Visit note: garden-tool brand, online sales only

They want a robotic lawn mower with its charging station. It works alone inside a boundary wire and keeps private lawns up to 450 m² cut, leaving the clippings on the grass. Their buyers are householders with no dealer nearby. Dropped parcels and returned machines eat their margin, so it must survive the carrier in one carton. Blades and battery must be changeable at home with hand tools.

What they asked for:
- Cutting width 200 mm; height adjustable without tools over at least 30 to 50 mm.
- Slopes up to 40 %.
- 18 V nominal, to suit their service desk. Plan on a mean draw of 48 W. A charge must give 0.85 h of mowing and take no more than 75 minutes. Mains voltage stays indoors.
- Mower no larger than 650 x 400 x 330 mm; station footprint within 700 x 650 mm.
- Mower and station together under 10 kg.
- Mower electronics protected to IP45. It lives outdoors all season in sun, rain and wet clippings.
- Robotic mower safety to EN 50636-2-107. The blades must stop within 2 s when someone presses stop or lifts the machine, and it must notice obstacles.
- The station must take ordinary boundary wire, 0.75 to 1.5 mm².

Volume is 30,000 a year. This is a middle-priced product: cost matters, but a return costs them more than a better seal.

The maker has presses, moulding machines, a machine shop and an assembly hall. Regular suppliers cover castings, forgings, extrusions, sintered parts, rubber, foam, springs, sheet work, motors, cells and populated circuit boards.

# The design

**What the lawn asks of the machine**

I budget 7.6 kg for the mower and 1.4 kg for the station.

- Slope: 40 % is 21.8°. The pull is 7.6 × 9.81 × 0.371 = 28 N. Grass drag at a tenth of the weight adds 7 N. On two wheels of 100 mm radius that is 35 × 0.1 / 2 = 1.75 N m each.
- Area: at 30 rpm the mower runs at 0.31 m/s and sweeps 0.2 × 0.31 × 3,600 = about 225 m² an hour.
- Energy: 48 W for 0.85 h takes 40.8 Wh. Five 3.6 V cells of 2.25 Ah in series would hold 40.5 Wh and fall just short, so I take 2.5 Ah cells of the same size: 18 V and 45 Wh.
- Casters: a third of the weight is 25 N. I take three times that, 75 N, sideways on one caster. It bends the 8 mm stem with 75 × 78.5 / 50 = 117 MPa, under the 205 MPa yield of 304; the fork has still to be worked out.

**Layout: steer by the wheels, float the shell**

| Choice | Taken | Alternative, and why it loses |
|---|---|---|
| Drive | Two driven rear wheels, two front casters | Four driven wheels: two more gear motors at 0.49 kg and two more wheels at about 0.45 kg, less some 0.3 kg of casters, bring 9.0 kg to 10.6 kg |
| Cutting height | Motor and disc slide in the chassis | Raising the whole chassis: both axles must move, and the skirt's gap to the ground grows with the cut |
| Enclosure | Sealed chassis under a floating shell | Shell as enclosure: it must move to feel a bump, so it cannot be clamped on a seal |
| Docking | Contacts on the left flank, drive through | Contacts at the nose: the tower blocks the way out, and the trailing casters must swing round to reverse |

The casters touch the ground 271 mm ahead of the drive axle. With the centre of mass about 90 mm ahead of it, 1 − 90/271 = two thirds of the weight lies on the driven wheels.

**A cutter that rises through a sealed floor**

The blade motor stands in a cup that slides on two 8 mm rods, 140 mm apart. A 12 × 3 mm lead screw moves it 30 mm in ten turns of a knob under the lid, from 25 to 55 mm. Two clips on the screw end the travel, so a hard turn strains the screw and not the housing. A three-fold bellows closes the gap round the cup.

The motor gives 0.15 N m at 4,000 rpm, or 63 W. Two blades cut under the disc and two more, 12 mm higher, chop the clippings. Each weighs about 14 g with its centre of mass at 66 mm radius, so it pulls 0.014 × 0.066 × 419² = 162 N on two M4 bolts. Both edges are ground, so the disc can reverse and use the second edge.

A shield travels with the cup. Its hem reaches 4 mm below the lower blades, and side runners reach 10 mm below. At the lowest cut the runners still clear flat ground by 15 mm. At the highest they stand 55 − 10 = 45 mm up, and a child's hand could pass under them to a turning blade. So on both sides the skirt comes down beside the disc as a solid guard, which ends 15 mm above flat ground, level with the runners at the lowest cut. It begins about 15 mm from the wheel's tread and ends in a ramp. Fingers still fit under it, with some 60 mm to go to the blades, so its reach has to be tested against the safety standard. It may also snag on rough ground, or drag in a turn until the shell reads a bump; a trial on a rough lawn must settle its height. Ahead of the guards, 84 mm from the blades, and under the nose, whose edge is 397 − 238 = 159 mm ahead of them, the way in stays open and has to pass the same test. A child's hand and forearm reach further than both, so the skirt needs guards there too that let the grass through; they aren't in the model yet.

**Wheel drives as cartridges**

Each drive gives 2 N m rated and 4 N m peak against the 1.75 N m needed. Motor and gearbox are 88 mm long, which leaves 40 mm between the two motors for their leads.

The axle runs in two 8 × 19 × 6 bearings behind a lip seal. Their centres are only 8 mm apart and the wheel's middle is 31 mm outboard. A wheel load of 25 N therefore puts 25 × 39 / 8 = 122 N on the outer bearing. Across the steepest slope the free casters hold nothing sideways, so some 14 N of side force at each driven wheel's tread can add 14 × 100 / 8 = 175 N. For knocks I take five times the wheel load, 125 N, which puts about 610 N there. Catalogues give this size a static rating of some 0.7 to 0.9 kN. That covers the knock alone, but with the side force it makes 785 N, so the order must name a bearing rated above that. In return the cartridge is short and screws in from outside.

The gearing alone does not hold the mower on its steepest slope, so idle motors are shorted. With the main switch off, that brake would be gone, and the mower could roll away. So a relay on the main board shorts both wheel motors whenever its coil is dead; the creep left at 40 % has to be tested, and the coil may draw up to 0.5 W.

**Feeling bumps, lifting and the stop button**

The shell floats on four rubber posts of 2.5 N/mm each and meets bump stops after 5 mm, at 4 × 2.5 × 5 = 50 N. At rated torque and with full grip the wheels push 2 × 2 / 0.1 = 40 N, which moves it up to 4 mm.

Raising the shell lifts sprung plungers by up to 6 mm. Raising the nose lets the casters drop 8 mm. Magnets on the casters, the two rear plungers and the shell's nose, and in the stop button, work Hall sensors through the chassis wall, so none of them needs a hole. One caster in a hollow does not stop the blade; two do.

**Docking**

All four wheels stand on the plate, so turf height does not shift the contacts. Bronze leaf springs on a side tower press on two 4 mm stainless rods. The boundary wire lies in a 2.6 mm groove under the mower's centre line and guides it in.

**Pieces and processes at 30,000 a year**

| Pieces | Material | Process and what it asks |
|---|---|---|
| Upper shell, contact housing, knob, stop button and guide, tower, tower cap | ASA | Injection moulded; colour and strength must last in sun |
| Skirt, wheel caps, station plate | PP | Injection moulded; side cores form the skirt's contact ports |
| Lid | PC | Injection moulded, 2.5 mm, ribbed below |
| Tub, wheels, shield, mount caps | PP-GF30 | Injection moulded; slides form the tub's drive sockets |
| Cover, cell holders; battery cover | ABS; ABS V0 | Injection moulded |
| Motor flanges, plungers | PBT-GF30 | Injection moulded; bearing seats then bored |
| Motor cup, disc, forks; caster wheels | PA6-GF30; PA6 | Injection moulded; cup's guide bores drilled |
| Bridge, caster holders, shell sockets | Acetal | Injection moulded; for sliding and snapping |
| Tyres | TPE | Moulded over the wheels, keyed by 12 ribs |
| Hinge arm; hub | Zinc; aluminium A380 | Die-cast |
| Axles | Stainless 303 | Turned, flats milled |
| Lead screw, studs, caster stems and pins | Stainless 304 | Cold headed, grooves rolled |
| Blades | Stainless 420 | Stamped, hardened, ground |
| Clamp ring, hinge plate; contact rods | Stainless 304 | Stamped; bent from wire |
| Contact springs | Phosphor bronze | Stamped and formed |
| Bellows; keypad | EPDM; silicone | Pressed in moulds |
| Gaskets, battery pad; display window | Foam; PC | Die-cut |
| Mount springs, stop spring | Stainless 304 | Coiled from wire |
| Five circuit boards | FR4 | Populated by the board supplier; the station's is varnished |

Bought: gear motors, blade motor, bearings, seals, rubber posts, cells, protection board, display, magnets, vent, connectors, guide rods, hinge pin and fasteners.

**Wiring**

Motor, sensor and panel leads plug into one main board above the battery. The blade leads have a slack loop for the height travel. The cover's leads are long enough to plug in while it is held clear of the lead screw. Stop gates off all three drives, and lifting gates off the blade, without help from the processor.

**Assembly and service**

The tub takes the guide rods, casters and bellows, then the cup with its screw, the shield and the drive cartridges. Main board, seal cord and cover follow. The cord is 4 mm in a 3 mm groove, squeezed by a quarter under twelve screws. Knob, stop button, mounts and wheels come next, and the finished shell snaps onto four studs. Hub, disc and battery go in from below.

The owner reaches the battery through six screws. The disc comes off with three, and each blade with two bolts.

**Check against the brief**

| Target | Verdict |
|---|---|
| 450 m² lawn | To be tested; about 210 m² swept per charge, before overlap |
| 200 mm cut | Met: blade circle 2 × 100 mm |
| 30 to 50 mm, no tools | Met: 25 to 55 mm |
| 40 % slope | Torque met straight uphill, 2 against 1.75 N m; turning on the slope, grip on wet grass and creep when switched off to be tested |
| 18 V nominal | Met |
| 0.85 h at 48 W | Not shown: 18 × 2.5 / 48.5 = 0.93 h, the relay's coil included, takes new cells at nominal capacity. What they give at 2.7 A and in the cold has to be measured; once they have lost 9 % it is missed, so they must be larger or the buyer must say how long it has to hold |
| Charge in 75 min | To be tested; 2.5 Ah / 3 A = 50 min plus the taper |
| Mains indoors | Met; the station gets 21 V |
| Mower 650 x 400 x 330 | Met: about 585 x 361 x 293, over contacts and button |
| Station 700 x 650 | Met: 610 x 568 |
| Under 10 kg | Not shown: 9.0 kg is a budget; the pieces' masses have to be added up |
| IP45, a season outdoors | To be tested; the station's board is only varnished, under a rain hood |
| Blade stop in 2 s, EN 50636-2-107 | Safety counts as missed until the way in ahead of the guards is closed and the guards and the relay have passed their tests; blade stop to be tested, about 0.0006 kg m² × 419 / 2 = 0.13 N m of mean braking |
| Obstacles noticed | To be tested at the sensor's trip point |
| Wire 0.75 to 1.5 mm² | Not shown: the terminal must be ordered for both sizes. Wire under 2.6 mm over its insulation lies loose in the groove, which then needs narrowing or a clip; grip to be tested at both sizes |
| Home service | Met: screwdriver, hex key, 7 mm spanner |
| Carrier drops | Missed at 50 g on the snaps alone, 190 against 140 N; the one carton that clamps the shell has to be designed, then drop-tested |
| Middle price | Not costed |

The carton needs care. At 50 g the 1.55 kg shell pulls 1.55 × 9.81 × 50 / 4 = 190 N on each snap, which holds an estimated 140 N. The packing must therefore clamp shell and chassis together.

I will not release the mower before every point left open above is settled, guards, relay and cells included. The boards are drawn without their components, so the relay doesn't show in the model that follows.

design.py (build123d, millimetres) builds the pieces and their assembly, and ends with product, the parts list, where each made piece names the folder of its shop programs. Its other words: bodies: what moves as one, the first standing still; joins: how the copies of a body hold; joints: a tree, each at 0 in the pose drawn; stops: copies that meet at the end of a range; couples: gears, screws, belts and cables; springs: their two ends; cables: drawn only; order: each copy with the way it comes from, and how far; show: about six seconds of the product at work; bends: pressed aside as the other moves; yearly: how many are made in a year; spec: the ratings, loads, sizes and flows of such a product; drives: what moves each axis; tools: tool points with their payload. Part 1 of 4:

FILE: design.py
"""Robotic lawn mower with a 200 mm cut, on its charging station.

The mower's sizes count from the ground under the middle of its drive axle: x forward, y to its left, z up.
The station's count from the floor.
"""
import functools
import math
from bisect import bisect

from build123d import *


# ---- Mouldings and their screws
WALL, THIN, DRAFT, SLIGHT = 3, 2.5, 1.5, 0.6
COVE, THIN_COVE, ROOT = 1.5, 1.2, 0.6  # inside corners are rounded with half the wall, ribs' roots and steps with a quarter
SHUT_OFF = 3.5  # the draft where one half of a mould shuts on the other
PILOT, CLEAR, BOSS = 3.1, 4.4, 8.4  # for 3.9 thread-forming screws
SMALL_PILOT, SMALL_CLEAR, SMALL_BOSS = 2.3, 3.3, 6.2  # for 2.9 thread-forming screws
BOARD = 1.6
RING_CORD, RING_GROOVE = 1.5, 1.15  # an O-ring between two faces is squeezed by 23 %

# ---- Body. Each feature line runs from the nose's centre round the left side to the tail's centre, as control points (x, y, z).
HEM = [(399, 0, 30), (399, 38, 30), (394, 78, 30), (375, 118, 30), (325, 138, 30), (273, 147, 30), (222, 155, 30), (172, 163, 30), (126, 169, 32),
       (105, 171, 69), (98, 172, 119), (79, 173, 158), (58, 174, 180), (37, 175, 193), (12, 176, 198), (-15, 175, 197), (-39, 174, 190), (-62, 173, 176),
       (-85, 171, 154), (-103, 169, 123), (-114, 169, 88), (-122, 169, 31), (-155, 166, -24), (-206, 117, -24), (-211, 57, -24), (-212, 0, -24)]
ARCH_BAND = [(398, 0, 53), (398, 37, 53), (393, 77, 53), (374, 117, 53), (324, 137, 53), (274, 146, 53), (223, 154, 53), (180, 161, 55), (145, 165, 67),
             (126, 167, 102), (112, 168, 143), (92, 170, 180), (69, 172, 203), (44, 173, 219), (14, 174, 225), (-17, 173, 224), (-46, 172, 216), (-73, 170, 199),
             (-99, 167, 171), (-120, 164, 137), (-133, 163, 98), (-144, 162, 46), (-167, 153, -2), (-200, 109, -2), (-205, 53, -2), (-206, 0, -2)]
FENDER = [(397, 0, 78), (397, 36, 78), (392, 76, 78), (373, 115, 80), (324, 135, 82), (276, 144, 83), (227, 152, 85), (192, 158, 91), (166, 161, 106),
          (147, 162, 126), (124, 163, 157), (100, 164, 193), (80, 165, 220), (56, 167, 237), (23, 169, 241), (-21, 168, 242), (-59, 166, 243), (-87, 164, 237),
          (-112, 159, 211), (-134, 153, 172), (-148, 150, 127), (-160, 149, 68), (-173, 142, 22), (-193, 99, 22), (-199, 50, 22), (-200, 0, 22)]
FENDER_ROOT = [(387, 0, 96), (387, 34, 96), (383, 71, 96), (366, 107, 98), (323, 124, 101), (278, 133, 104), (236, 139, 106), (205, 144, 110), (182, 147, 122),
               (166, 148, 138), (145, 150, 168), (124, 153, 203), (104, 155, 231), (72, 156, 249), (30, 156, 253), (-20, 155, 255), (-62, 153, 256), (-90, 148, 254),
               (-111, 138, 238), (-133, 125, 207), (-149, 112, 173), (-158, 100, 147), (-163, 87, 138), (-166, 62, 137), (-169, 31, 137), (-170, 0, 137)]
SEAM = [(371, 0, 161), (371, 33, 161), (367, 67, 161), (351, 103, 164), (316, 120, 174), (275, 128, 186), (233, 135, 196), (200, 140, 204), (182, 142, 208),
        (172, 143, 213), (146, 146, 229), (120, 150, 245), (106, 151, 251), (72, 153, 257), (30, 154, 261), (-20, 153, 263), (-62, 151, 264), (-92, 144, 262),
        (-114, 131, 244), (-135, 118, 213), (-149, 104, 180), (-157, 93, 156), (-161, 84, 148), (-163, 60, 147), (-166, 30, 147), (-167, 0, 147)]
SHOULDER = [(364, 0, 172), (364, 31, 172), (360, 63, 172), (346, 97, 175), (314, 114, 190), (272, 122, 207), (231, 128, 222), (201, 132, 232), (182, 135, 238),
            (166, 137, 243), (142, 139, 250), (119, 141, 256), (99, 143, 261), (69, 144, 268), (29, 145, 274), (-21, 144, 278), (-65, 142, 279), (-98, 134, 277),
            (-120, 119, 253), (-137, 105, 219), (-148, 92, 188), (-154, 82, 169), (-157, 73, 163), (-159, 52, 162), (-162, 26, 162), (-163, 0, 162)]
BONNET = [(332, 0, 200), (332, 25, 200), (329, 54, 199), (321, 82, 199), (297, 90, 211), (262, 97, 226), (226, 104, 240), (197, 109, 250), (178, 112, 255),
          (160, 114, 260), (138, 117, 265), (116, 119, 270), (96, 121, 273), (66, 122, 277), (28, 123, 281), (-20, 123, 283), (-64, 122, 284), (-99, 116, 281),
          (-121, 102, 257), (-135, 90, 228), (-143, 78, 209), (-147, 68, 200), (-149, 57, 198), (-151, 40, 198), (-152, 20, 198), (-153, 0, 198)]
COLLAR = [(226, 0, 255), (226, 14, 255), (223, 30, 255), (217, 45, 257), (208, 57, 260), (197, 66, 262), (183, 74, 265), (168, 80, 268), (154, 84, 270),
          (140, 87, 272), (124, 90, 274), (106, 92, 276), (88, 94, 278), (62, 97, 280), (26, 99, 282), (-20, 101, 284), (-63, 101, 284), (-99, 98, 281),
          (-121, 86, 262), (-131, 74, 244), (-136, 64, 236), (-138, 55, 233), (-139, 45, 232), (-140, 31, 232), (-141, 15, 232), (-141, 0, 232)]
LID_PLAN = [(210, 0), (210, 11), (207, 24), (202, 36), (195, 46), (186, 54), (174, 61), (160, 66), (147, 70), (134, 73), (119, 75), (102, 78), (85, 80),
            (60, 82), (24, 85), (-21, 88), (-63, 89), (-99, 87), (-119, 75), (-127, 64), (-130, 55), (-131, 47), (-132, 38), (-132, 26), (-133, 13), (-133, 0)]
ROOF = [(-152, 227), (-136, 247), (-126, 259), (-113, 271), (-95, 280), (-65, 284.5), (-20, 285), (50, 282.5), (110, 278.5), (160, 274), (195, 270), (222, 265.5)]
ARCH = [(122, 60), (116, 108), (97, 164), (56, 199), (0, 212), (-56, 197), (-98, 158), (-120, 104), (-128, 64)]
HEM_NOSE, HEM_TAIL = (460, 74), (-260, 70)  # the lower edge runs straight from the arch to these
SEAM_FLANGE, SEAM_FLANGE_TAIL, SEAM_GAP = 23, 9, 0.4
SEAM_SCREWS = [(352, 45, 163), (262, 115, 191), (50, 137, 260.5), (-50, 135, 265)]  # left side, with the height of their seats

# ---- Lid
LID_WALL, LID_PROUD, LID_GAP, LEDGE_DEPTH, LEDGE_WIDTH = 2.5, 1.2, 1.5, 6, 13
LID_BAND = [(-152, 26), (-144, 19), (-136, 11), (-128, 5), (-120, 1), (-110, -1), (-96, -2), (-80, -2), (-60, -2), (-35, -2), (-10, -2), (15, -2), (40, -1.5),
            (65, -1), (90, 0), (115, 1), (140, 1.5), (165, 1.5), (190, 1), (215, 0)]  # the middle band's height over the roof line: grip lip, valley, crown
LID_CROSS = [[(36, 1), (41, 0.875), (46, 0.5)], [(46, 0.5), (51, 0.125), (56, 0)], [(56, 0), (110, 0)]]  # y, and the share of that height
LID_LIP_X, LID_LIP_WIDTH = -139, 84
LID_WINDOW, WINDOW_BEVEL = (78, 82, 14), 1.2
LID_RIBS, LID_RIB = (-90, 125, 52, 264), 2  # from x, to x, y, lower edge; thickness, which grows toward the hinge
HINGE_X, HINGE_Z, LID_OPEN = 242, 236, 95  # open, it leans past upright even on a 10 degree slope
NECK_RADIUS, NECK_THICK, NECK_WIDTH, NECK_LEG, HINGE_PIN, HINGE_PIN_LENGTH = 55, 4.5, 24, 249, 4, 40
FOOT_SCREWS, FOOT_Y, FOOT_Z, FOOT_THICK = (169, 182), 21, 261, 4
HINGE_SCREW, HINGE_SEAT, HINGE_PLATE_THICK = (HINGE_X, HINGE_PIN_LENGTH / 2 + 4), HINGE_Z - 2.1, 1.5  # the screws' bosses keep the pin in
CATCH, CATCH_Z, CATCH_POCKET = (-25, 80), 280, 6.2

# ---- Charging contacts on the left fender
CONTACT_X, CONTACT_Y, CONTACT_Z, CONTACT_D = 7, 183.5, 236, 4
CONTACT_LEGS, CONTACT_BENDS, CONTACT_ENDS = (11, 57), (5, 8), (158, 169)  # inner and outer leg
CONTACT_PANEL = [(-59, 250), (76, 246), (74, 228), (60, 201), (30, 211), (0, 214), (-30, 210), (-50, 203), (-60, 218)]
CONTACT_SCREWS, CONTACT_SEAT, CONTACT_PAD = [(-42, 221), (55, 221)], 169.6, 166
CONTACT_NUB = (21, 240, 184.5)  # on the ledge, over the front rod's inner end: x, z and how far out it reaches
CONTACT_NUT_Y, CONTACT_TAB, TAB_REACH = 168, (6.3, 0.8, 11), 6.5  # a tab to DIN 46244 on each rod
ROD_NUT = 2  # a thin nut holds the rod, and the lock nut jams the tab against it, so that no plastic lies in the joint
ROD_GROOVE, ROD_SADDLES, SADDLE_TOP = 178.3, [(14, 21), (44, 48)], 181.9  # the groove's floor; where each saddle in it begins and ends, from the housing's middle, and its face

# ---- Drive wheels; their own z points outward from the ring's face
WHEEL_R, WHEEL_FACE, WHEEL_WIDTH, STUDS, TREAD_R = 100, 166, 32, 30, 92
RING_R, CAP_R, RING_DISH, RIM_R, WEB_Z, HUB_Z, CAP_SNAPS, SNAP_Z = 85, 68.5, 5, 88, -21, -36, 6, -11
CAP_NOTCH, CAP_NOTCH_ANGLE = (5, 2), 220  # for a screwdriver's tip
SEAT_D, SEAT_FLATS, WHEEL_THREAD, BARB_Z = 14, 11, 8, SNAP_Z - 0.7

# ---- Wheel drives; their own z points outward from the tub's socket
SOCKET_Y, SOCKET_BORE, SOCKET_D, FLANGE_SCREWS, FLANGE_THICK = 108, 46.4, 54, 50, 3.5
GEAR_D, GEAR_LENGTH, MOTOR_LENGTH, GEAR_PCD, GEAR_RATIO = 42, 42, 46, 35, 139
AXLE_D, BEARING_D, BEARING_WIDTH, BEARING_GAP, SEAL_D, SEAL_BORE, SEAL_WIDTH = 8, 19, 6, 2, 16, 10, 4  # 698 bearings, 10 x 16 x 4 lip seal
BEARING_FLANGE, BEARING_SEAT, BORED_FROM = (22, 1.5), BEARING_D - 0.06, BEARING_D - 0.5  # the inner bearing is an F698, whose flange the gearbox clamps
AXLE_TAIL, AXLE_FLAT, AXLE_COLLAR, AXLE_END, SHAFT_CLIP = -13, 3, 20.2, 49.5, (7, 14, 0.9)  # DIN 6799: groove, outside, thickness
GASKET, GASKET_GAP = 2, 1.35

# ---- Chassis
TUB_PLAN, TUB_CORNER, TUB_FLOOR = [(-128, 100), (215, 100), (300, 92), (328, 55)], 22, 4
FLOOR_Z, DECK_FLOOR_Z, RIM_Z, FLANGE, GROOVE, GROOVE_DEPTH, CORD = 66, 81, 150, 7.5, 5, 3, 4
CUTTER_BAY, WALL_RIBS = [(26, 30), (62, 110), (400, 110)], range(70, 211, 35)
RIM_SCREWS = [(-140, 45), (-85, 112), (45, 112), (165, 112), (275, 106.4), (340, 28)]
COVER_INSET, NOSE_Z, HUMP_Z, CONSOLE_Z = 3.4, 160, 205, 258
NOSE_BAY, CONSOLE_PLAN = [(184, 50), (160, 120), (400, 120)], [(-104, 62), (100, 62), (157, 46)]
VENT, PORT, VENT_D, PORT_D = (30, -79), (10, 77), 12, 12  # the port takes an M12 socket, IEC 61076-2-101

# ---- Shell mounts
MOUNTS = [(255, 62, NOSE_Z), (-70, 79, HUMP_Z)]  # left side, with the height of the well's floor
WELL_D, WELL_HEIGHT, WELL_SCREWS, LIFT = 24.4, 24, 20, 6
PLUNGER_D, PLUNGER_HEIGHT, PLUNGER_FLANGE, PLUNGER_PLAY, WELL_DRAIN = 16, 28, 2.5, 0.3, 3
PLUNGER_FLAT = 11  # from the axis: on this flat the gate's scar stays clear of the well
POST_D, POST_LENGTH, POST_THREAD, POST_TAPPED = 15, 25, 5, 6  # a stock rubber buffer with an M5 bush bonded into each end
STUD_D, STUD_TAIL, STUD_COLLAR, STUD_GROOVE, STUD_TOP = 8, 5, (13, 3), (6.8, 10, 13), 15.5  # the collar's flats and height; the groove's diameter and ends
SOCKET_SCREWS, FINGER, FINGER_GAP = 13, 1.2, 1.6
BUMP_X, BUMP_Z, BUMP_LEAD = 289, 164, 7  # the magnet stands ahead of its sensor, where the field is steepest
BUMP_STOPS, TAIL_STOP, BUMP_STOP_TOP = [(343, 0, 0), *((327, side * 81, side * 44) for side in (1, -1))], (-152.5, 0, 180), 171  # x, y and heading of faces 5 inside the skirt's flange

# ---- Cutter, drawn at the middle of its 25 to 55 mm
SPINDLE_X, CUT_Z, CUT_TRAVEL, CUT_R = 138, 40, 15, 100
BLADE_ROOT, BLADE_WIDTH, BLADE_THICK, BLADE_BEVEL, BLADE_EDGE, BLADE_HOLES, BLADE_RISE = 35, 20, 1.5, 20, 26, (42, 64), 12
BLADE_BORE, BLADE_BOSS, BLADE_WASHER = 4.3, (11, 6), 0.8  # two M4 bolts a blade, each through a boss of this diameter and length
DISC_R, DISC_Z, HUB_PCD, HUB_TOP, SHAFT_D, SHAFT_FLAT, SHAFT_END = 76, CUT_Z + BLADE_THICK, 32, 58.5, 8, 3, 45
SPINDLE_D, MOTOR_RING = SEAL_BORE, 46  # the same lip seal as at the wheels; an O-ring round the motor's screws
OVERRUN = 1  # what the mouldings keep clear at either end of the travel
SHIELD_R, SHIELD_Z, SHIELD_HEM = 108, DECK_FLOOR_Z - CUT_TRAVEL - OVERRUN, CUT_Z - 4  # the guard reaches below the blades all round
RUNNER_Z, RUNNER_LENGTH, RUNNER_RAMP = CUT_Z - 10, 130, 14  # and further at the sides, where the skirt is nearest
GUARD_LINE, GUARD_TOP, GUARD_Z, GUARD_THICK = [(84, 174.7), (275, 145.1)], 77, RUNNER_Z - CUT_TRAVEL, 3.4  # the skirt's guards end level with the runners at the lowest cut
CUP_D, CUP_FLOOR, CUP_TOP, BLADE_MOTOR_D, BLADE_MOTOR_LENGTH, BLADE_MOTOR_PCD = 62, 68.5, 143, 52, 58, 40
DOME_R, DOME_Z, SLEEVE_D, SPIGOT_Z = 55.5, 112, 66, 102
BELLOWS_WALL, BELLOWS_COLLAR, BELLOWS_FOLDS, FOLD_R, LIP_R, LIP_GAP = 1.2, 8, 3, 42, 26.5, 1  # its lip is squeezed between cup and shield
BOOT_FLANGE, BOOT_GAP, CLAMP_RING, CLAMP_PCD, CLAMP_SCREWS = (47.5, 2), 1.55, (108.4, 89.6, 1.5), 102, 6  # and its flange, by 22 %, between the dome's roof and a ring that passes over the folds
GUIDE_Y, GUIDE_D, GUIDE_Z, GUIDE_LENGTH, BRIDGE_SCREWS = 70, 8, 88, 100, 45
BRIDGE_HOLE, BRIDGE_WINDOW = (-21, 0), (13, 20)  # passes the motor's plugs, JST VH and XH
SCREW_D, SCREW_PITCH, SCREW_SHANK, SCREW_TIP, SCREW_Z, COLLAR_Z, SCREW_TOP, NUT_Z = 12, 3, 10, 9, 145.5, 246, 268, (164, 182)
SCREW_RING, RING_LEAD = (13.2, 2.5, 2), 1.4  # the O-ring's room across and long, and its cord; its lead-ins rise by 0.5 over this length, at 20 degrees
RING_SEAT = COLLAR_Z + 0.2 + RING_LEAD  # a step on the screw's collar keeps the ring beyond the cover's lead-in
KNOB_Z, KNOB_D, KNOB_HEIGHT = CONSOLE_Z + 1.5, 36, 11

# ---- Casters
CASTER_X, CASTER_Y, TRAIL, CASTER_R, CASTER_WIDTH, FORK_GAP, FORK_Z, CASTER_PIN = 289, 68, 18, 34, 24, 30, 70, 6
CASTER_HOLDER_D, CASTER_BORE, CASTER_SCREW, CASTER_LOW, CASTER_TOP = 15.8, 8.2, 30, DECK_FLOOR_Z - THIN, 127
CASTER_DROP, CASTER_MAGNET, CASTER_ROOF = 8, (8, 3), 142  # a caster that leaves the ground falls away from the sensor over its pocket

# ---- Stop button and panel
STOP_X, STOP_CAP, STOP_CORNER, STOP_TAIL, STOP_STEP, STOP_TOP = 42, (54, 56), 5, (7, 49), 282, 293
STOP_PIVOT, STOP_Z, STOP_ANGLE, STOP_PIN, STOP_LUG_Y = -STOP_X, CONSOLE_Z + 9, 7, 5, 33.5  # it is a lever on two pins behind its tail
STOP_SCREWS, STOP_SPRING, STOP_MAGNET_Z = 47, 20, CONSOLE_Z + 6.5
KEYS, KEY_D, KEYPAD = [(x, y) for x in (-77, -59) for y in (-20, 0, 20)], 11, (-68, 43.6, 65.6)  # a wall under the console locates the mat
DISPLAY, DISPLAY_X, SWITCH_HEIGHT, SWITCH_GAP = (26, 58), -23, 1.5, 0.2  # TL3342 tact switches

# ---- Battery and boards: centre, size, height of the face that lies on the bosses, screws.
BATTERY_X, BAY, BAY_TOP, BAY_HATCH, BAY_SCREWS = -69, (69, 105), 98, (34, 26), [(30, 65), (46, 0), (30, -65), (-30, -65), (-46, 0), (-30, 65)]
CELL_D, CELL_LENGTH, CELL_PITCH, CELLS, HOLDER_WIDTH, HOLDER_HEIGHT, PAD_GAP = 18.4, 65, 20, 5, 10, 22.4, 1.4  # 18650 cells
CELL_Z, HOLDER_X, STRIP, CELL_BORE = FLOOR_Z + PAD_GAP + HOLDER_HEIGHT / 2, 24, (8, 0.2), 18.8  # 0.4 wider than the cell
MAIN_SIZE, MAIN_Z, MAIN_SCREWS = (88, 150), 116, (56, 94)
PANEL_X, PANEL_SIZE, PANEL_Z, PANEL_SCREWS = -15, (164, 80), 248, [(-93, 0), (-43, 0), *((x, y) for x in (-68, -3, 62) for y in (-36, 36))]
SENSOR_X, SENSOR_SIZE, SENSOR_Z, SENSOR_SCREWS = 270, (54, 150), 148, (28, 72)
TAIL_X, TAIL_SIZE, TAIL_Z, TAIL_SCREWS = MOUNTS[1][0], (20, 172), HUMP_Z - 12, [(0, 64), (0, -64)]
MAIN_PLUGS = {"battery": (0, 0), "left wheel": (38, 22), "right wheel": (38, -22), "blade": (0, -69), "blade sensors": (-38, -30), "charge": (-36, 0), "panel": (-38, 30), "sensors": (0, 69),
              "tail": (-38, 54)}
PANEL_PLUG, SENSOR_PLUG, TAIL_PLUG, STATION_PLUGS = (25, 0), (-20, 0), (0, 40), {"supply": (0, 13), "contacts": (14, -15), "loop": (-24, 15)}  # from each board's centre

# ---- Station
PLATE_PLAN = [(-194, -233), (416, -233), (416, 233), (120, 233), (50, 335), (-194, 335)]
PLATE_CORNER, PLATE_TOP, PLATE_EDGE, RAMP, RIB_PITCH = 62, 9.5, 2, 32, 68
PIMPLE_PITCH, PIMPLE_D, PIMPLE_HEIGHT = 17, 4, 1.5
PLATE_GATE = (6 * PIMPLE_PITCH, 2 * PIMPLE_PITCH)
PEGS, PEG_RECESS, PEG_HOLE = [(-152, -190), (374, -190), (374, 190), (-152, 190)], 24, 11
WIRE_GROOVE, WIRE_RIBS, WIRE_NOTCH = (2.6, 3), 4, 12  # under the mower's middle: it pinches the boundary wire, which the mower follows in
DECK = PLATE_TOP + PIMPLE_HEIGHT  # the mower stands on the pimples
TOWER_X, TOWER_Y, TOWER_SIZE, TOWER_CORNER, TOWER_SEAM, TOWER_TOP, TOWER_STEP, TOWER_DRAFT = -53, 261, (133, 62), 14, 293, 333, 275, 0.8
TOWER_DECK, TOWER_FEET, CAP_SEAT, CAP_SCREWS = 282.4, (152, 40), 295, [(TOWER_X + x, TOWER_Y + 12) for x in (54, -54)]
SLOT_LAND = 18
TOWER_RIM, TOWER_LIP, CAP_REBATE = 3, 6, 1.3  # the cap laps over a lip on the tower's rim
STATION_SIZE, STATION_Y, STATION_Z, STATION_SCREWS = (88, 44), TOWER_Y + 3, 291, [(-39, 17), (39, 17), (0, -17)]
GROMMET_D, GROMMET_Z, TERMINAL_X, TERMINAL_WIDTH = 9, PLATE_TOP + 6.5, TOWER_X + STATION_PLUGS["loop"][0], 18
SPRING_TIPS, SPRING_ANGLE, SPRING_LENGTH, SPRING_HEIGHT, SPRING_THICK, SPRING_TIP = (-47, 23), 47, 64, 44, 0.4, 8
SPRING_ROOT, SPRING_KNEE, SPRING_PRELOAD = 24, 5, 18  # free, the knee is bent further by the preload: 2.6 N on the contact, 11 mm of reach
SPRING_RELIEF = (8, 13)  # width and depth of a round-ended notch beside the tab, inside the tower: the leaf twists there without cracking
SPRING_TAB, SPRING_RADIUS, SPRING_TIP_RADIUS, SPRING_SCREWS, SPRING_PRESS = (20, 14), 1.5, 4, (5, 15), 0.3

UP = Vector(0, 0, 1)
CUT, KEEP = Mode.SUBTRACT, Mode.INTERSECT


# ======================================================================== Sketches and plain features
def pair(points):
    """Left-hand places and their mirror images."""
    return [(p[0], side * p[1], *p[2:]) for p in points for side in (1, -1)]


def corners(size, x=0.0, y=0.0):
    return [(x + i * size[0] / 2, y + j * size[1] / 2) for i in (1, -1) for j in (1, -1)]


def polar(r, angle, x=0.0, y=0.0):
    return x + r * math.cos(math.radians(angle)), y + r * math.sin(math.radians(angle))


def slope(length, angle):
    return abs(length) * math.tan(math.radians(angle))


def outline(points, radius, grow=0.0, z=0.0):
    """A polygon (anticlockwise) with round corners, grown by an offset."""
    p, arcs = [Vector(x, y, z) for x, y in points], []
    for a, b, c in zip(p[-1:] + p, p, p[1:] + p[:1]):
        u, v = (b - a).normalized(), (c - b).normalized()
        m, n, turn = u.cross(UP), v.cross(UP), math.copysign(1, u.cross(v).Z)
        centre, r = b - (m + n) * (turn * radius / (1 + m.dot(n))), turn * radius + grow
        arcs.append([centre + way * r for way in (m, (m + n).normalized(), n)])
    return Face(Wire([e for arc, after in zip(arcs, arcs[1:] + arcs[:1]) for e in (Edge.make_three_point_arc(*arc), Edge.make_line(arc[2], after[0]))]))


def symmetric(half):
    """The whole polygon of a left half that is listed from the tail forward."""
    return [(x, -y) for x, y in half] + half[::-1]


def oblong(size, radius, x=0.0, y=0.0, z=0.0, grow=0.0):
    return outline(symmetric([(-size[0] / 2, size[1] / 2), (size[0] / 2, size[1] / 2)]), radius, grow).translate((x, y, z))


def section(*points):
    """A half section (radius, height) to revolve about z, or a side view (x, z). A third number rounds that corner."""
    face = Face(Wire.make_polygon([(p[0], 0, p[1]) for p in points]))
    for r, z, radius in (p for p in points if len(p) == 3):
        face = face.fillet_2d(radius, face.vertices().sort_by_distance((r, 0, z))[:1])
    return face


def block(face, top, draft=0.0):
    """A level sketch drawn up or down to a height, narrowing by the draft on its way."""
    way = Vector(0, 0, top - face.center().Z)
    face = face if face.normal_at().Z * way.Z > 0 else -face
    return Solid.extrude_taper(face, way, draft) if draft else Solid.extrude(face, way)


def rod(d, start, end, draft=0.0):
    """A round feature along z, d across at its start and narrowing by the draft toward its end."""
    return Solid.revolve(section((0, start), (d / 2, start), (d / 2 - slope(end - start, draft), end), (0, end)), 360, Axis.Z)


def ring(d, bore, start, end, draft=0.0):
    """A boss or sleeve: its outside narrows and its bore widens toward the end, where they measure d and bore."""
    lean = slope(end - start, draft)
    return Solid.revolve(section((bore / 2 - lean, start), (d / 2 + lean, start), (d / 2, end), (bore / 2, end)), 360, Axis.Z)


def pilot(d, face, floor):
    """A cored hole for a thread-forming screw, with a lead-in and half a degree of draft."""
    r, way = d / 2 + 0.04, math.copysign(1, floor - face)
    return Solid.revolve(section((0, face), (r + 0.35, face), (r, face + 0.4 * way), (r - slope(floor - face, 0.5), floor), (0, floor)), 360, Axis.Z)


def screw_boss(d, hole, root, face):
    """A drafted boss, cored to its root."""
    return rod(d, face, root, -SLIGHT).cut(pilot(hole, face, root))


def waisted(d, middle, *ends):
    """A hole that two core pins form, d across where they meet."""
    low, high = ends
    return Solid.revolve(section((0, low), (d / 2 + slope(middle - low, SLIGHT), low), (d / 2, middle), (d / 2 + slope(high - middle, SLIGHT), high), (0, high)), 360, Axis.Z)


def rib(a, b, root, tip, thick=1.8):
    """A drafted rib from a to b in plan."""
    a, b = Vector(a), Vector(b)
    side = (b - a).normalized().cross(UP) * (thick / 2)
    return block(Face(Wire.make_polygon([p + UP * root for p in (a - side, a + side, b + side, b - side)])), tip, SLIGHT)


def box(x, y, z):
    return Solid.make_box(x[1] - x[0], y[1] - y[0], z[1] - z[0], Plane((x[0], y[0], z[0])))


def across(side_view, y0, y1):
    """A side view drawn along y."""
    return Solid.extrude(side_view.translate((0, y0, 0)), (0, y1 - y0, 0))


def outward(x, y, z, side=1):
    """A place whose z points out of the mower's left (1) or right (-1) side."""
    return Location((x, side * y, z), (-90 * side, 0, 0))


def rounded_end(solid, end, radius):
    """The solid with the edges of its top (-1) or bottom (0) face rounded."""
    return solid.fillet(radius, solid.faces().sort_by(Axis.Z)[end].edges())


def level_edges(shape, *heights):
    return [e for e in shape.edges() if any(all(abs((e @ t).Z - z) < 0.01 for t in (0, 0.5, 1)) for z in heights)]


def sharp_edges(solid, open_end):
    """All edges at which the surface turns, but those of the open end."""
    sides = lambda e: [f.normal_at(e @ 0.5) for f in solid.faces() if e in f.edges()]
    return [e for e in solid.edges() if e not in level_edges(solid, open_end) and sides(e)[0].get_angle(sides(e)[-1]) > 10]


def inside_corners(shape, *heights):
    """The edges at these heights in which two walls meet as a notch."""
    return [e for e in level_edges(shape, *heights) if e.is_interior]


# ======================================================================== The sculpted body
def flip(p):
    return Vector(p.X, -p.Y, p.Z)


def line(table, steps=3):
    """Points at even steps on the smooth curve that a table of control points steers."""
    c = [Vector(p) for p in table]
    c, out = [flip(c[1]), *c, flip(c[-2]), c[-1]], []
    for k in range((len(table) - 1) * steps + 1):
        i, t = k // steps, k % steps / steps
        weights = ((1 - t) ** 3, 3 * t**3 - 6 * t * t + 4, -3 * t**3 + 3 * t * t + 3 * t + 1, t**3)
        out.append(sum((p * (w / 6) for p, w in zip(c[i:i + 4], weights)), Vector()))
    return out


def along(points):
    p = [flip(points[1]), *points, flip(points[-2])]
    return [(b - a).normalized() for a, b in zip(p, p[2:])]


def facing(lower, upper, on):
    """Outward normals, at the line `on`, of the strip between two lines."""
    return [t.cross(b - a).normalized() for t, a, b in zip(along(on), lower, upper)]


def inboard(points):
    return [UP.cross(t).normalized() for t in along(points)]


def shifted(points, ways, by):
    return [p + w * d for p, w, d in zip(points, ways, by if isinstance(by, list) else [by] * len(points))]


def fading(points, front, back):
    """A size for each point, which passes smoothly from front (x, size) to back (x, size)."""
    shares = [min(max((p.X - back[0]) / (front[0] - back[0]), 0), 1) for p in points]
    return [back[1] + (front[1] - back[1]) * t * t * (3 - 2 * t) for t in shares]


def levelled(points, z, spread=1.0, centre=60):
    """The line's plan, spread about a point of the centre line, at a height (None keeps its own)."""
    return [Vector(centre + (p.X - centre) * spread, p.Y * spread, p.Z if z is None else z) for p in points]


def rail(points):
    ends = [Vector(0, (points[1] - points[0]).Y, 0), Vector(0, (points[-1] - points[-2]).Y, 0)]
    return Edge.make_spline(points, ends, parameters=list(range(len(points))), scale=False)


def level_face(points):
    return Face(Wire([rail(points), rail(points).mirror(Plane.XZ)]))


def strips(lines, blends, crowns, depth):
    """The surface `depth` under the outside: creases rounded over `blends`, panels bulged by `crowns`. Two lines make a ruled strip, three an arched one."""
    net, sizes = [lines[0]], [0]
    for a, b, blend, crown in zip(lines, lines[1:], [*blends, 0], crowns):
        if crown:
            middle = [(p + q) / 2 for p, q in zip(a, b)]
            net.append(shifted(middle, facing(a, b, middle), [crown * (q - p).length for p, q in zip(a, b)]))
            sizes.append(None)
        net.append(b)
        sizes.append(blend)
    normals = [(facing(net[max(k - 1, 0)], net[max(k, 1)], c), facing(net[min(k, len(net) - 2)], net[min(k + 1, len(net) - 1)], c)) for k, c in enumerate(net)]
    net = [[p - (m + n) * (depth / (1 + m.dot(n))) for p, m, n in zip(c, *both)] for c, both in zip(net, normals)]
    out, run = [], [net[0]]
    for before, corner, after, size, both in zip(net, net[1:], net[2:], sizes[1:], normals[1:]):
        if size is None:
            run.append(corner)
        elif size == 0:
            out, run = [*out, [*run, corner]], [corner]
        else:
            wanted = [max(size + depth * (m - n).dot((c - q).normalized()) / (1 + m.dot(n)), 0.6) for c, q, m, n in zip(corner, after, *both)]
            legs = [(w**-4 + (2.4 / (c - p).length) ** 4 + (2.4 / (q - c).length) ** 4) ** -0.25 for w, p, c, q in zip(wanted, before, corner, after)]
            start, end = ([c + (p - c).normalized() * leg for p, c, leg in zip(side, corner, legs)] for side in (before, after))
            out, run = [*out, [*run, start], [start, corner, end]], [end]
    return [*out, [*run, net[-1]]]


def sewn(parts, caps=()):
    """The solid that strips and their mirror images enclose; caps are level lines that a flat face closes."""
    faces = []
    for part in parts:
        if len(part) == 3:
            part = [part[0], [(a + b * 2 + c) / 4 for a, b, c in zip(*part)], part[2]]
        faces += Shell.make_loft([Wire([rail(p)]) for p in part], ruled=len(part) == 2).faces()
    return Solid(Shell([*faces, *(f.mirror(Plane.XZ) for f in faces), *map(level_face, caps)]))


def walled(outer, inner):
    return sewn([*outer, *inner, [outer[0][0], inner[0][0]], [outer[-1][-1], inner[-1][-1]]])


def closed(parts, below, above):
    """The solid under a surface, shut by further lines before and after it; the first and the last are level."""
    lower, upper = [*below, parts[0][0]], [parts[-1][-1], *above]
    return sewn([*map(list, zip(lower, lower[1:])), *parts, *map(list, zip(upper, upper[1:]))], [below[0], above[-1]])


@functools.cache
def roof_line():
    curve = Edge.make_spline([(x, 0, z) for x, z in ROOF])
    return [curve.position_at(k / 600) for k in range(601)]


def roof(x, depth=0.0):
    """Height of the lid's side line at x, or of a surface `depth` under it."""
    points = roof_line()
    k = min(max(bisect([p.X for p in points], x), 1), len(points) - 1)
    a, b = points[k - 1], points[k]
    rate = (b.Z - a.Z) / (b.X - a.X)
    return a.Z + rate * (x - a.X) - depth * math.hypot(1, rate)


def lid_line(inset, depth):
    plan = line(LID_PLAN)
    return [Vector(p.X, p.Y, roof(p.X, depth)) for p in shifted(plan, inboard(plan), inset)]


def skirt_surface(depth):
    root, fender, seam = line(FENDER_ROOT), line(FENDER), line(SEAM)
    step = shifted([r + (f - r).normalized() * 3.5 for r, f in zip(root, fender)], facing(fender, root, root), fading(root, (190, 1.8), (60, 0.3)))
    flange = shifted(seam, inboard(seam), fading(seam, (-65, SEAM_FLANGE), (-125, SEAM_FLANGE_TAIL)))
    return strips([line(HEM), line(ARCH_BAND), fender, step, root, seam, flange], [0, 3, 0, 0, 2.4], [0] * 6, depth)


def shell_surface(depth):
    """The upper shell from its foot on the skirt's flange to the ledge under the lid."""
    seam, bonnet, collar, plan = line(SEAM), line(BONNET), line(COLLAR), line(LID_PLAN)
    flange = facing(seam, shifted(seam, inboard(seam), 9), seam)
    foot = shifted(shifted(seam, inboard(seam), 1.8), flange, SEAM_GAP)
    rise = shifted([b + (c - b) * (9 / (9 + (c - b).length)) for b, c in zip(bonnet, collar)], facing(bonnet, collar, bonnet), fading(bonnet, (200, 2.6), (-30, 0)))
    well = [lid_line(0, LID_PROUD), lid_line(fading(plan, (-95, 1), (-132, 4.5)), LEDGE_DEPTH), lid_line(fading(plan, (-95, LEDGE_WIDTH), (-130, 10)), LEDGE_DEPTH)]
    parts = strips([foot, line(SHOULDER), bonnet, rise, collar, *well], [4, 2, 2.5, 3, 0, 0], [0, 0.04, 0, 0.02, 0, 0, 0], depth)
    start, end = parts[0]
    parts[0] = [[p + (q - p) * ((f - p).dot(n) / (q - p).dot(n)) for p, q, f, n in zip(start, end, foot, flange)], end]
    return parts


@functools.cache
def inside_skirt(depth):
    """All that lies inside the skirt's surface at a depth."""
    parts = skirt_surface(depth)
    return closed(parts, [levelled(parts[0][0], -60, 1.1)], [levelled(parts[-1][-1], 215, 0.4)])


def up_to(sheet, feature, x, y):
    """A boss or rib at x, y, cut off inside the wall that it hangs from."""
    point, normal = min(sheet.find_intersection_points(Axis((x, y, 0), UP)), key=lambda hit: hit[0].Z)
    normal *= math.copysign(1, normal.Z)
    return feature.translate((x, y, 0)).split(Plane(point + normal * 1.2, z_dir=normal), Keep.BOTTOM)


def below_hem():
    """The side view of what lies under the skirt's lower edge and in its wheel arches."""
    arch = [Vector(x, 0, z) for x, z in ARCH]
    rest = [arch[-1], (HEM_TAIL[0], 0, HEM_TAIL[1]), (HEM_TAIL[0], 0, -80), (HEM_NOSE[0], 0, -80), (HEM_NOSE[0], 0, HEM_NOSE[1]), arch[0]]
    view = Face(Wire([Edge.make_spline(arch), *Wire.make_polygon(rest, close=False).edges()]))
    return view.fillet_2d(6, [v for v in view.vertices() if abs(v.X) < 140])


def lid_surface(depth):
    """Strips along the lid at a depth under its top: two side bands, and the middle band blended into them."""
    def lengthwise(y, share):
        heights = [roof(x, depth) + share * (band if band < 3 else band + roof(x) - roof(x, depth) - 1.15 * depth) for x, band in LID_BAND]
        return Edge.make_spline([(x, y, z) for (x, _), z in zip(LID_BAND, heights)], parameters=[x for x, _ in LID_BAND])
    left = [[lengthwise(*place) for place in strip] for strip in LID_CROSS]
    right = [[e.mirror(Plane.XZ) for e in strip[::-1]] for strip in left[::-1]]
    return [*right, [right[-1][-1], left[0][0]], *left]


@functools.cache
def lid_sheet(top, bottom):
    """The lid's sheet between two depths, before it is trimmed."""
    upper, lower = lid_surface(top), lid_surface(bottom)
    sides = [[upper[0][0], lower[0][0]], [upper[-1][-1], lower[-1][-1]]]
    faces = [f for strip in upper + lower + sides for f in Shell.make_loft([Wire([e]) for e in strip], ruled=len(strip) == 2).faces()]
    ends = [Face(Wire([e for f in faces for e in f.edges() if abs(e.center().X - x) < 0.001])) for x in (LID_BAND[0][0], LID_BAND[-1][0])]
    return Solid(Shell(faces + ends))


def contact_ports():
    """What a side core forms in the skirt: the window for the contacts' tails, two screw holes and their seats."""
    return [outward(CONTACT_X, 260, CONTACT_Z) * block(oblong((38, 13), 4, grow=slope(100, SLIGHT)), -100, SLIGHT),
            *(outward(x, 0, z) * Solid.revolve(section((0, 162), (2.25, 162), (2.25, CONTACT_SEAT), (6, CONTACT_SEAT), (7.5, 260), (0, 260)), 360, Axis.Z) for x, z in CONTACT_SCREWS)]


def skirt_pads():
    """Level screw seats in the sloping flange, and flats for the contact housing's nuts."""
    seat = Solid.revolve(section((0, 0), (5, 0), (5.4, -3.4), (5, -6.6), (0, -6.6)), 360, Axis.Z)
    return [seat.translate(at) for at in pair(SEAM_SCREWS)] + [block(oblong((10, 2.8), 0.5, x, CONTACT_PAD + 1.35, z + 5.5), z - 5, SLIGHT) for x, z in CONTACT_SCREWS]


def seam_holes():
    return [rod(CLEAR, 0, -6.6).translate(at) for at in pair(SEAM_SCREWS)]


def skirt_guards():
    """Solid guards beside the disc, rooted in the skirt's lower edge: behind they keep clear of the wheel's tread, in front they end in a ramp."""
    (back, wide), (front, narrow) = GUARD_LINE
    ends = [across(section((60, 0), (79, 0), (123, 91), (60, 91)), -220, 220), across(section((235, 0), (300, 0), (300, 97.5)), -220, 220)]
    return [rib((back, side * wide), (front, side * narrow), GUARD_TOP, GUARD_Z, GUARD_THICK).cut(*ends) for side in (1, -1)]


def make_skirt():
    with BuildPart() as part:
        add(walled(skirt_surface(0), skirt_surface(WALL)))
        add(across(below_hem(), -220, 220), mode=CUT)
        add(skirt_pads() + skirt_guards())
        add(seam_holes() + contact_ports(), mode=CUT)
    return part.part


def socket_z(mount):
    return mount[2] + PLUNGER_HEIGHT + POST_LENGTH + STUD_COLLAR[1]


@functools.cache
def shell_sheet():
    return walled(shell_surface(0), shell_surface(WALL))


def shell_bosses():
    """Screw bosses, the hinge's lugs and the stalk of the bump magnet."""
    seat = HINGE_PIN / 2 + 0.1
    lug = rib((-5.5, 0), (5.5, 0), HINGE_SEAT + 20, HINGE_SEAT, 3).cut(box((-seat, seat), (-3, 3), (HINGE_SEAT - 1, HINGE_Z + seat)))
    stalk = Solid.revolve(section((5.1, 0), (6.6, 0), (7.4, 80), (3.6, 80), (4.5, 3), (5.05, 3)), 360, Axis.Z).translate(UP * BUMP_Z)
    left = [(screw_boss(BOSS, PILOT, z + 40, z), x, y) for x, y, z in SEAM_SCREWS]
    left += [(screw_boss(SMALL_BOSS, SMALL_PILOT, socket_z(m) + 40, socket_z(m) + WALL), m[0] + dx, m[1]) for m in MOUNTS for dx in (-SOCKET_SCREWS, SOCKET_SCREWS)]
    left += [(screw_boss(SMALL_BOSS, SMALL_PILOT, HINGE_SEAT + 30, HINGE_SEAT), *HINGE_SCREW), (lug, HINGE_X, NECK_WIDTH / 2 + 1.8)]
    left = [up_to(shell_sheet(), *boss) for boss in left]
    return [*left, *(boss.mirror(Plane.XZ) for boss in left), up_to(shell_sheet(), stalk, BUMP_X, 0.01)]


def catch_rests(way):
    """Where the lid lies on the shell: a pad on each, with a pocket for a 6 x 2 magnet."""
    rest = Solid.revolve(section((0, 2 * way), (CATCH_POCKET / 2, 2 * way), (CATCH_POCKET / 2, 0), (4.2, 0), (4.5, 3.5 * way), (0, 3.5 * way)), 360, Axis.Z)
    return [rest.translate((x, y, CATCH_Z)) for x, y in pair([CATCH])], [rod(CATCH_POCKET, CATCH_Z + 2 * way, CATCH_Z).translate((x, y, 0)) for x, y in pair([CATCH])]


def make_upper_shell():
    rests, pockets = catch_rests(-1)
    with BuildPart() as part:
        add(shell_sheet())
        add(shell_bosses() + rests)
        add(pockets, mode=CUT)
    return part.part


def lid_plan():
    """What the lid's sheet is trimmed to; its rim is drafted from the lower edge."""
    lip = outline(symmetric([(LID_LIP_X, LID_LIP_WIDTH / 2 - 4), (-120, LID_LIP_WIDTH / 2 + 6)]), 5, z=220)
    edge = lid_line(LID_GAP, LID_WALL)
    low, high = (shifted([p + UP * rise for p in edge], inboard(levelled(edge, 0)), rise * slope(1, SHUT_OFF)) for rise in (-8, 16))
    return closed([[low, high]], [levelled(low, 221)], [levelled(high, 304)]).fuse(block(lip, 300))


def lid_window(z, grow):
    return oblong(LID_WINDOW[:2], LID_WINDOW[2], STOP_X, 0, z, grow)


def window_bevel():
    """Breaks the window's edge; it leans as the lid's middle band does there."""
    return Pos(STOP_X, 0, roof(STOP_X) - 1.4) * Rot(0, 1.5, 0) * block(oblong(LID_WINDOW[:2], LID_WINDOW[2], z=1, grow=1 + WINDOW_BEVEL), -WINDOW_BEVEL - 0.5, 45)


def foot_screws():
    return pair([(x, FOOT_Y) for x in FOOT_SCREWS])


def under_lid(p):
    return min((hit for hit, _ in lid_sheet(0, LID_WALL).find_intersection_points(Axis(p, UP))), key=lambda hit: hit.Z)


def rib_cove(a, b, thick):
    """Rounds the root of one of the lid's ribs on both sides."""
    a, b, sections = Vector(a), Vector(b), []
    side, half = (b - a).normalized().cross(UP), thick / 2 - 0.12
    for p in (a + (b - a) * (0.01 + 0.98 * k / 12) for k in range(13)):
        left, right = ([under_lid(p + side * way * (half + out)) + UP * up for out, up in ((0.9, 0.05), (0.25, -0.25), (-0.05, -0.9))] for way in (1, -1))
        top = Wire.make_polygon([left[0], left[0] + UP, right[0] + UP, right[0]], close=False)
        sections.append(Wire([Edge.make_three_point_arc(*left), Edge.make_line(left[2], right[2]), Edge.make_three_point_arc(*right), *top.edges()]))
    return Solid.make_loft(sections)


def boss_cove(x, y):
    """Rounds the root of a boss under the lid."""
    r, (root, ahead, beside) = SMALL_BOSS / 2 + 0.3, (under_lid(Vector(p)) for p in ((x, y), (x + 1, y), (x, y + 1)))
    flare = Solid.revolve(section((r - 0.6, -2.2), (r + 0.05, -0.1, THIN_COVE), (r + 1.8, 0.12), (r + 1.8, 0.8), (r - 0.6, 0.8)), 360, Axis.Z)
    return Plane(root, z_dir=(ahead - root).cross(beside - root)) * flare


def collar_cove():
    """Rounds the corner between the lid's underside and the collar round its window."""
    loop = Wire([e for e in lid_window(0, 2).split(Plane.XZ, Keep.BOTTOM).edges() if e.center().Y > 1])
    plan = sorted((loop @ (k / 48) for k in range(49)), key=lambda p: math.atan2(abs(p.Y), p.X - STOP_X))
    root, toe = ([under_lid(p) for p in shifted(plan, inboard(plan), -reach)] for reach in (0, 1.8))
    foot, corner, top, toe = ([p + UP * rise for p in points] for points, rise in ((root, -1.8), (root, 0), (root, 0.8), (toe, 0.1)))
    return sewn([[foot, corner, toe], [toe, top], [top, foot]])


def lid_bosses():
    """The collar round the stop button, four bosses for the hinge arm, and a rib on each side that runs into them."""
    above, (start, end, y, tip), (back, front) = lid_sheet(-20, LID_WALL / 2), LID_RIBS, FOOT_SCREWS
    runs = [((start, y), (end, y), tip, LID_RIB), ((end, y), (back - 2, FOOT_Y + 1.4), FOOT_Z + 1, THIN), ((back + 2.3, FOOT_Y), (front - 2.3, FOOT_Y), FOOT_Z + 1, THIN)]
    left = [*(rib(a, b, 290, low, thick).cut(above) for a, b, low, thick in runs), *(rib_cove(a, b, thick) for a, b, _, thick in runs),
            up_to(lid_sheet(0, LID_WALL), rod(3, FOOT_Z + 0.5, 290, -SLIGHT), end, y)]
    bosses = [up_to(lid_sheet(0, LID_WALL), screw_boss(SMALL_BOSS, SMALL_PILOT, FOOT_Z + 15, FOOT_Z), *at) for at in foot_screws()]
    return [block(lid_window(290, 2.4), 275, DRAFT).cut(above), collar_cove(), *left, *(piece.mirror(Plane.XZ) for piece in left), *bosses, *(boss_cove(*at) for at in foot_screws())]


def make_lid():
    rests, pockets = catch_rests(1)
    with BuildPart() as part:
        add(lid_sheet(0, LID_WALL))
        add(lid_plan(), mode=KEEP)
        add(lid_bosses() + rests)
        add([block(lid_window(290, 0.3), 270, DRAFT), window_bevel(), *pockets], mode=CUT)
    return part.part


def make_hinge_arm():
    """A swan neck, so that the lid lifts clear of its recess; drawn about its pin. Its leg meets the shell's ledge when the lid is open."""
    top, inner, outer = FOOT_Z - HINGE_Z, NECK_RADIUS, NECK_RADIUS + NECK_THICK
    start, (back, front) = 180 - math.degrees(math.asin((top - 1) / inner)), (x - HINGE_X for x in FOOT_SCREWS)
    foot = lambda end: oblong((end - back + 5, FOOT_THICK), 0.5, (end + back - 5) / 2, top - FOOT_THICK / 2)
    with BuildPart() as part:
        with BuildSketch() as neck:
            Circle(outer)
            Circle(inner, mode=CUT)
            Polygon((0, 0), polar(120, start), polar(120, 200), polar(120, NECK_LEG), align=None, mode=KEEP)
            with Locations(Rot(0, 0, NECK_LEG)):
                Rectangle(outer - 0.5, NECK_THICK, align=(Align.MIN, Align.CENTER))
            Circle(HINGE_PIN / 2 + THIN)
        extrude(neck.sketch, NECK_WIDTH / 2, both=True, taper=1)
        for side in (1, -1):
            add([block(foot(polar(inner, start)[0] - 1.5), side * NECK_WIDTH / 2, SLIGHT), block(foot(front + 5), side * (FOOT_Y + 4), SLIGHT)])
            with Locations(*(Location((x, top + 1, side * FOOT_Y), (90, 0, 0)) for x in (back, front))):
                add(block(outline([(-1.6, -1.6), (1.6, -1.6), (1.9, 8), (-1.9, 8)], 1.4).rotate(Axis.Z, 90 - 90 * side), 6), mode=CUT)
        add(waisted(HINGE_PIN + 0.15, 0, -13, 13), mode=CUT)
    return part.part


HINGE_PLATE = [(-7, -29), (14, -29), (14, 29), (-7, 29), (-7, 13), (7, 13), (7, -13), (-7, -13)]  # about the pin


def make_hinge_plate():
    with BuildPart() as part:
        extrude(outline(HINGE_PLATE, 2), HINGE_PLATE_THICK)
        with Locations(*pair([(0, HINGE_SCREW[1])])):
            Hole(SMALL_CLEAR / 2)
    return part.part


def contact_ledge(inset):
    """The hood that carries the contacts, or its room."""
    ends = [(150, 56, 225, 246.8), (175, 54, 229.5, 246), (182 - inset * 2.4, 50, 231, 241.5)]
    return Solid.make_loft([(Plane.XZ.offset(-y) * oblong((2 * (half - inset), high - low - 2 * inset), 2, CONTACT_X, (high + low) / 2)).outer_wire() for y, half, low, high in ends], ruled=True)


def rod_saddles(side):
    """The seats that a rod's nut draws it into: one under its inner bend, one before its outer bend."""
    contact = Pos(CONTACT_X, 0, CONTACT_Z) * Rot(0, 90 - 90 * side, 0) * make_contact_rod()
    pads = [outward(CONTACT_X + side * (start + end) / 2, 0, CONTACT_Z) * block(oblong((end - start, 7), 0.5, z=ROD_GROOVE - 0.5), SADDLE_TOP, DRAFT) for start, end in ROD_SADDLES]
    return [pad.cut(contact) for pad in pads]


def make_contact_housing():
    panel, saddles = Plane.XZ * outline(CONTACT_PANEL[::-1], 3), rod_saddles(1) + rod_saddles(-1)
    with BuildPart() as part:
        add(across(panel, 150, 190).intersect(inside_skirt(-THIN)))
        add(contact_ledge(0))
        x, z, reach = CONTACT_NUB
        add(Solid.make_loft([(Plane.XZ.offset(-y) * oblong(size, 0.6, x, z)).outer_wire() for y, size in ((181.5, (17, 2.6)), (reach, (11, 1.8)))], ruled=True))
        add([contact_ledge(2.2), inside_skirt(-0.45)], mode=CUT)
        for side in (1, -1):
            add(outward(CONTACT_X + side * 33, ROD_GROOVE, CONTACT_Z) * block(oblong((54, 4.6), 2, z=6, grow=0.2), 0, DRAFT), mode=CUT)
            with Locations(outward(CONTACT_X + side * CONTACT_LEGS[0], 0, CONTACT_Z)):
                add(rod(7.6, 177, CONTACT_NUT_Y, SLIGHT))
                add(rod(CONTACT_D + 0.15, 179, 160, -SLIGHT), mode=CUT)
            with Locations(outward(CONTACT_X + side * CONTACT_LEGS[1], 0, CONTACT_Z)):
                add(rod(CONTACT_D + 0.2, 160, 190, -SLIGHT), mode=CUT)
        add(saddles)
        with Locations(*(outward(x, 0, z) for x, z in CONTACT_SCREWS)):
            add(rod(11.4, CONTACT_SEAT, 175.5, SLIGHT))
            add([rod(8.6, 177, CONTACT_SEAT + 2.2, DRAFT), rod(4.5, 160, 177)], mode=CUT)
    return part.part


def make_contact_rod():
    """A staple; x runs from the housing's middle, y out of the fender."""
    (near, far), (tight, wide), (tail, stub) = CONTACT_LEGS, CONTACT_BENDS, CONTACT_ENDS
    with BuildPart() as part:
        with BuildLine() as path:
            Line((near, tail), (near, CONTACT_Y - tight))
            RadiusArc((near, CONTACT_Y - tight), (near + tight, CONTACT_Y), tight)
            Line((near + tight, CONTACT_Y), (far - wide, CONTACT_Y))
            RadiusArc((far - wide, CONTACT_Y), (far, CONTACT_Y - wide), wide)
            Line((far, CONTACT_Y - wide), (far, stub))
        with BuildSketch(Plane((near, tail, 0), z_dir=(0, 1, 0))):
            Circle(CONTACT_D / 2)
        sweep(path=path.line)
    return part.part


# ======================================================================== Chassis
def tub_plan(z, grow=0.0):
    return outline(symmetric(TUB_PLAN), TUB_CORNER, grow, z)

def rim_ears(z):
    """A level lug from the rim's flange out to each of its screws."""
    wall = tub_plan(0, FLANGE - 1.5).outer_wire()
    for x, y in pair(RIM_SCREWS):
        root = wall.closest_points((x, y, 0))[0]
        way = (Vector(x, y, 0) - root).normalized()
        yield Plane((x, y, z), x_dir=way, z_dir=UP) * outline([(-(Vector(x, y, 0) - root).length, -7.5), (5.2, -4.6), (5.2, 4.6), (-(Vector(x, y, 0) - root).length, 7.5)], 2.5)


def bay_plan(z, grow=0.0):
    return oblong(BAY, 5, BATTERY_X, 0, z, grow)


def wheel_socket():
    """Screw bosses and ribs round the tube that takes a wheel drive; z = 0 is the face."""
    bosses = [rod(BOSS, 0, -11, -SLIGHT).translate(at) for at in corners((FLANGE_SCREWS, FLANGE_SCREWS))]
    ribs = [rib(polar(SOCKET_D / 2 - 1, a), polar(FLANGE_SCREWS / math.sqrt(2) - 3, a), -11, -2) for a in range(45, 360, 90)]
    return bosses + ribs


def socket_bores():
    return [rod(SOCKET_BORE + 0.2, 0, -20, SLIGHT), *(pilot(PILOT, 0, -10.3).translate(at) for at in corners((FLANGE_SCREWS, FLANGE_SCREWS)))]


def guide_seat(mouth, seat, core):
    """A drafted socket for a guide rod's end, with a lead-in, cored on behind the shoulder that stops the rod."""
    r, way = GUIDE_D / 2 + 0.1, math.copysign(1, seat - mouth)
    wide = r + slope(seat - mouth, 0.5)
    return Solid.revolve(section((0, mouth), (wide + 0.5, mouth), (wide, mouth + 0.6 * way), (r, seat), (r - 1.3, seat), (r - 1.3 - slope(core - seat, SLIGHT), core), (0, core)), 360, Axis.Z)


def bump_stop(place, reach, root, tip):
    """A pad that the skirt meets after 5 mm, and the rib that carries the blow back to the chassis' wall."""
    x, y, heading = place
    return [Pos(x, y) * Rot(0, 0, heading) * piece for piece in (rib((-reach, 0), (-1, 0), root, tip, THIN), rib((-THIN / 2, -7), (-THIN / 2, 7), root, tip, THIN))]


def clamp_screws():
    return [polar(CLAMP_PCD / 2, 360 * k / CLAMP_SCREWS) for k in range(CLAMP_SCREWS)]
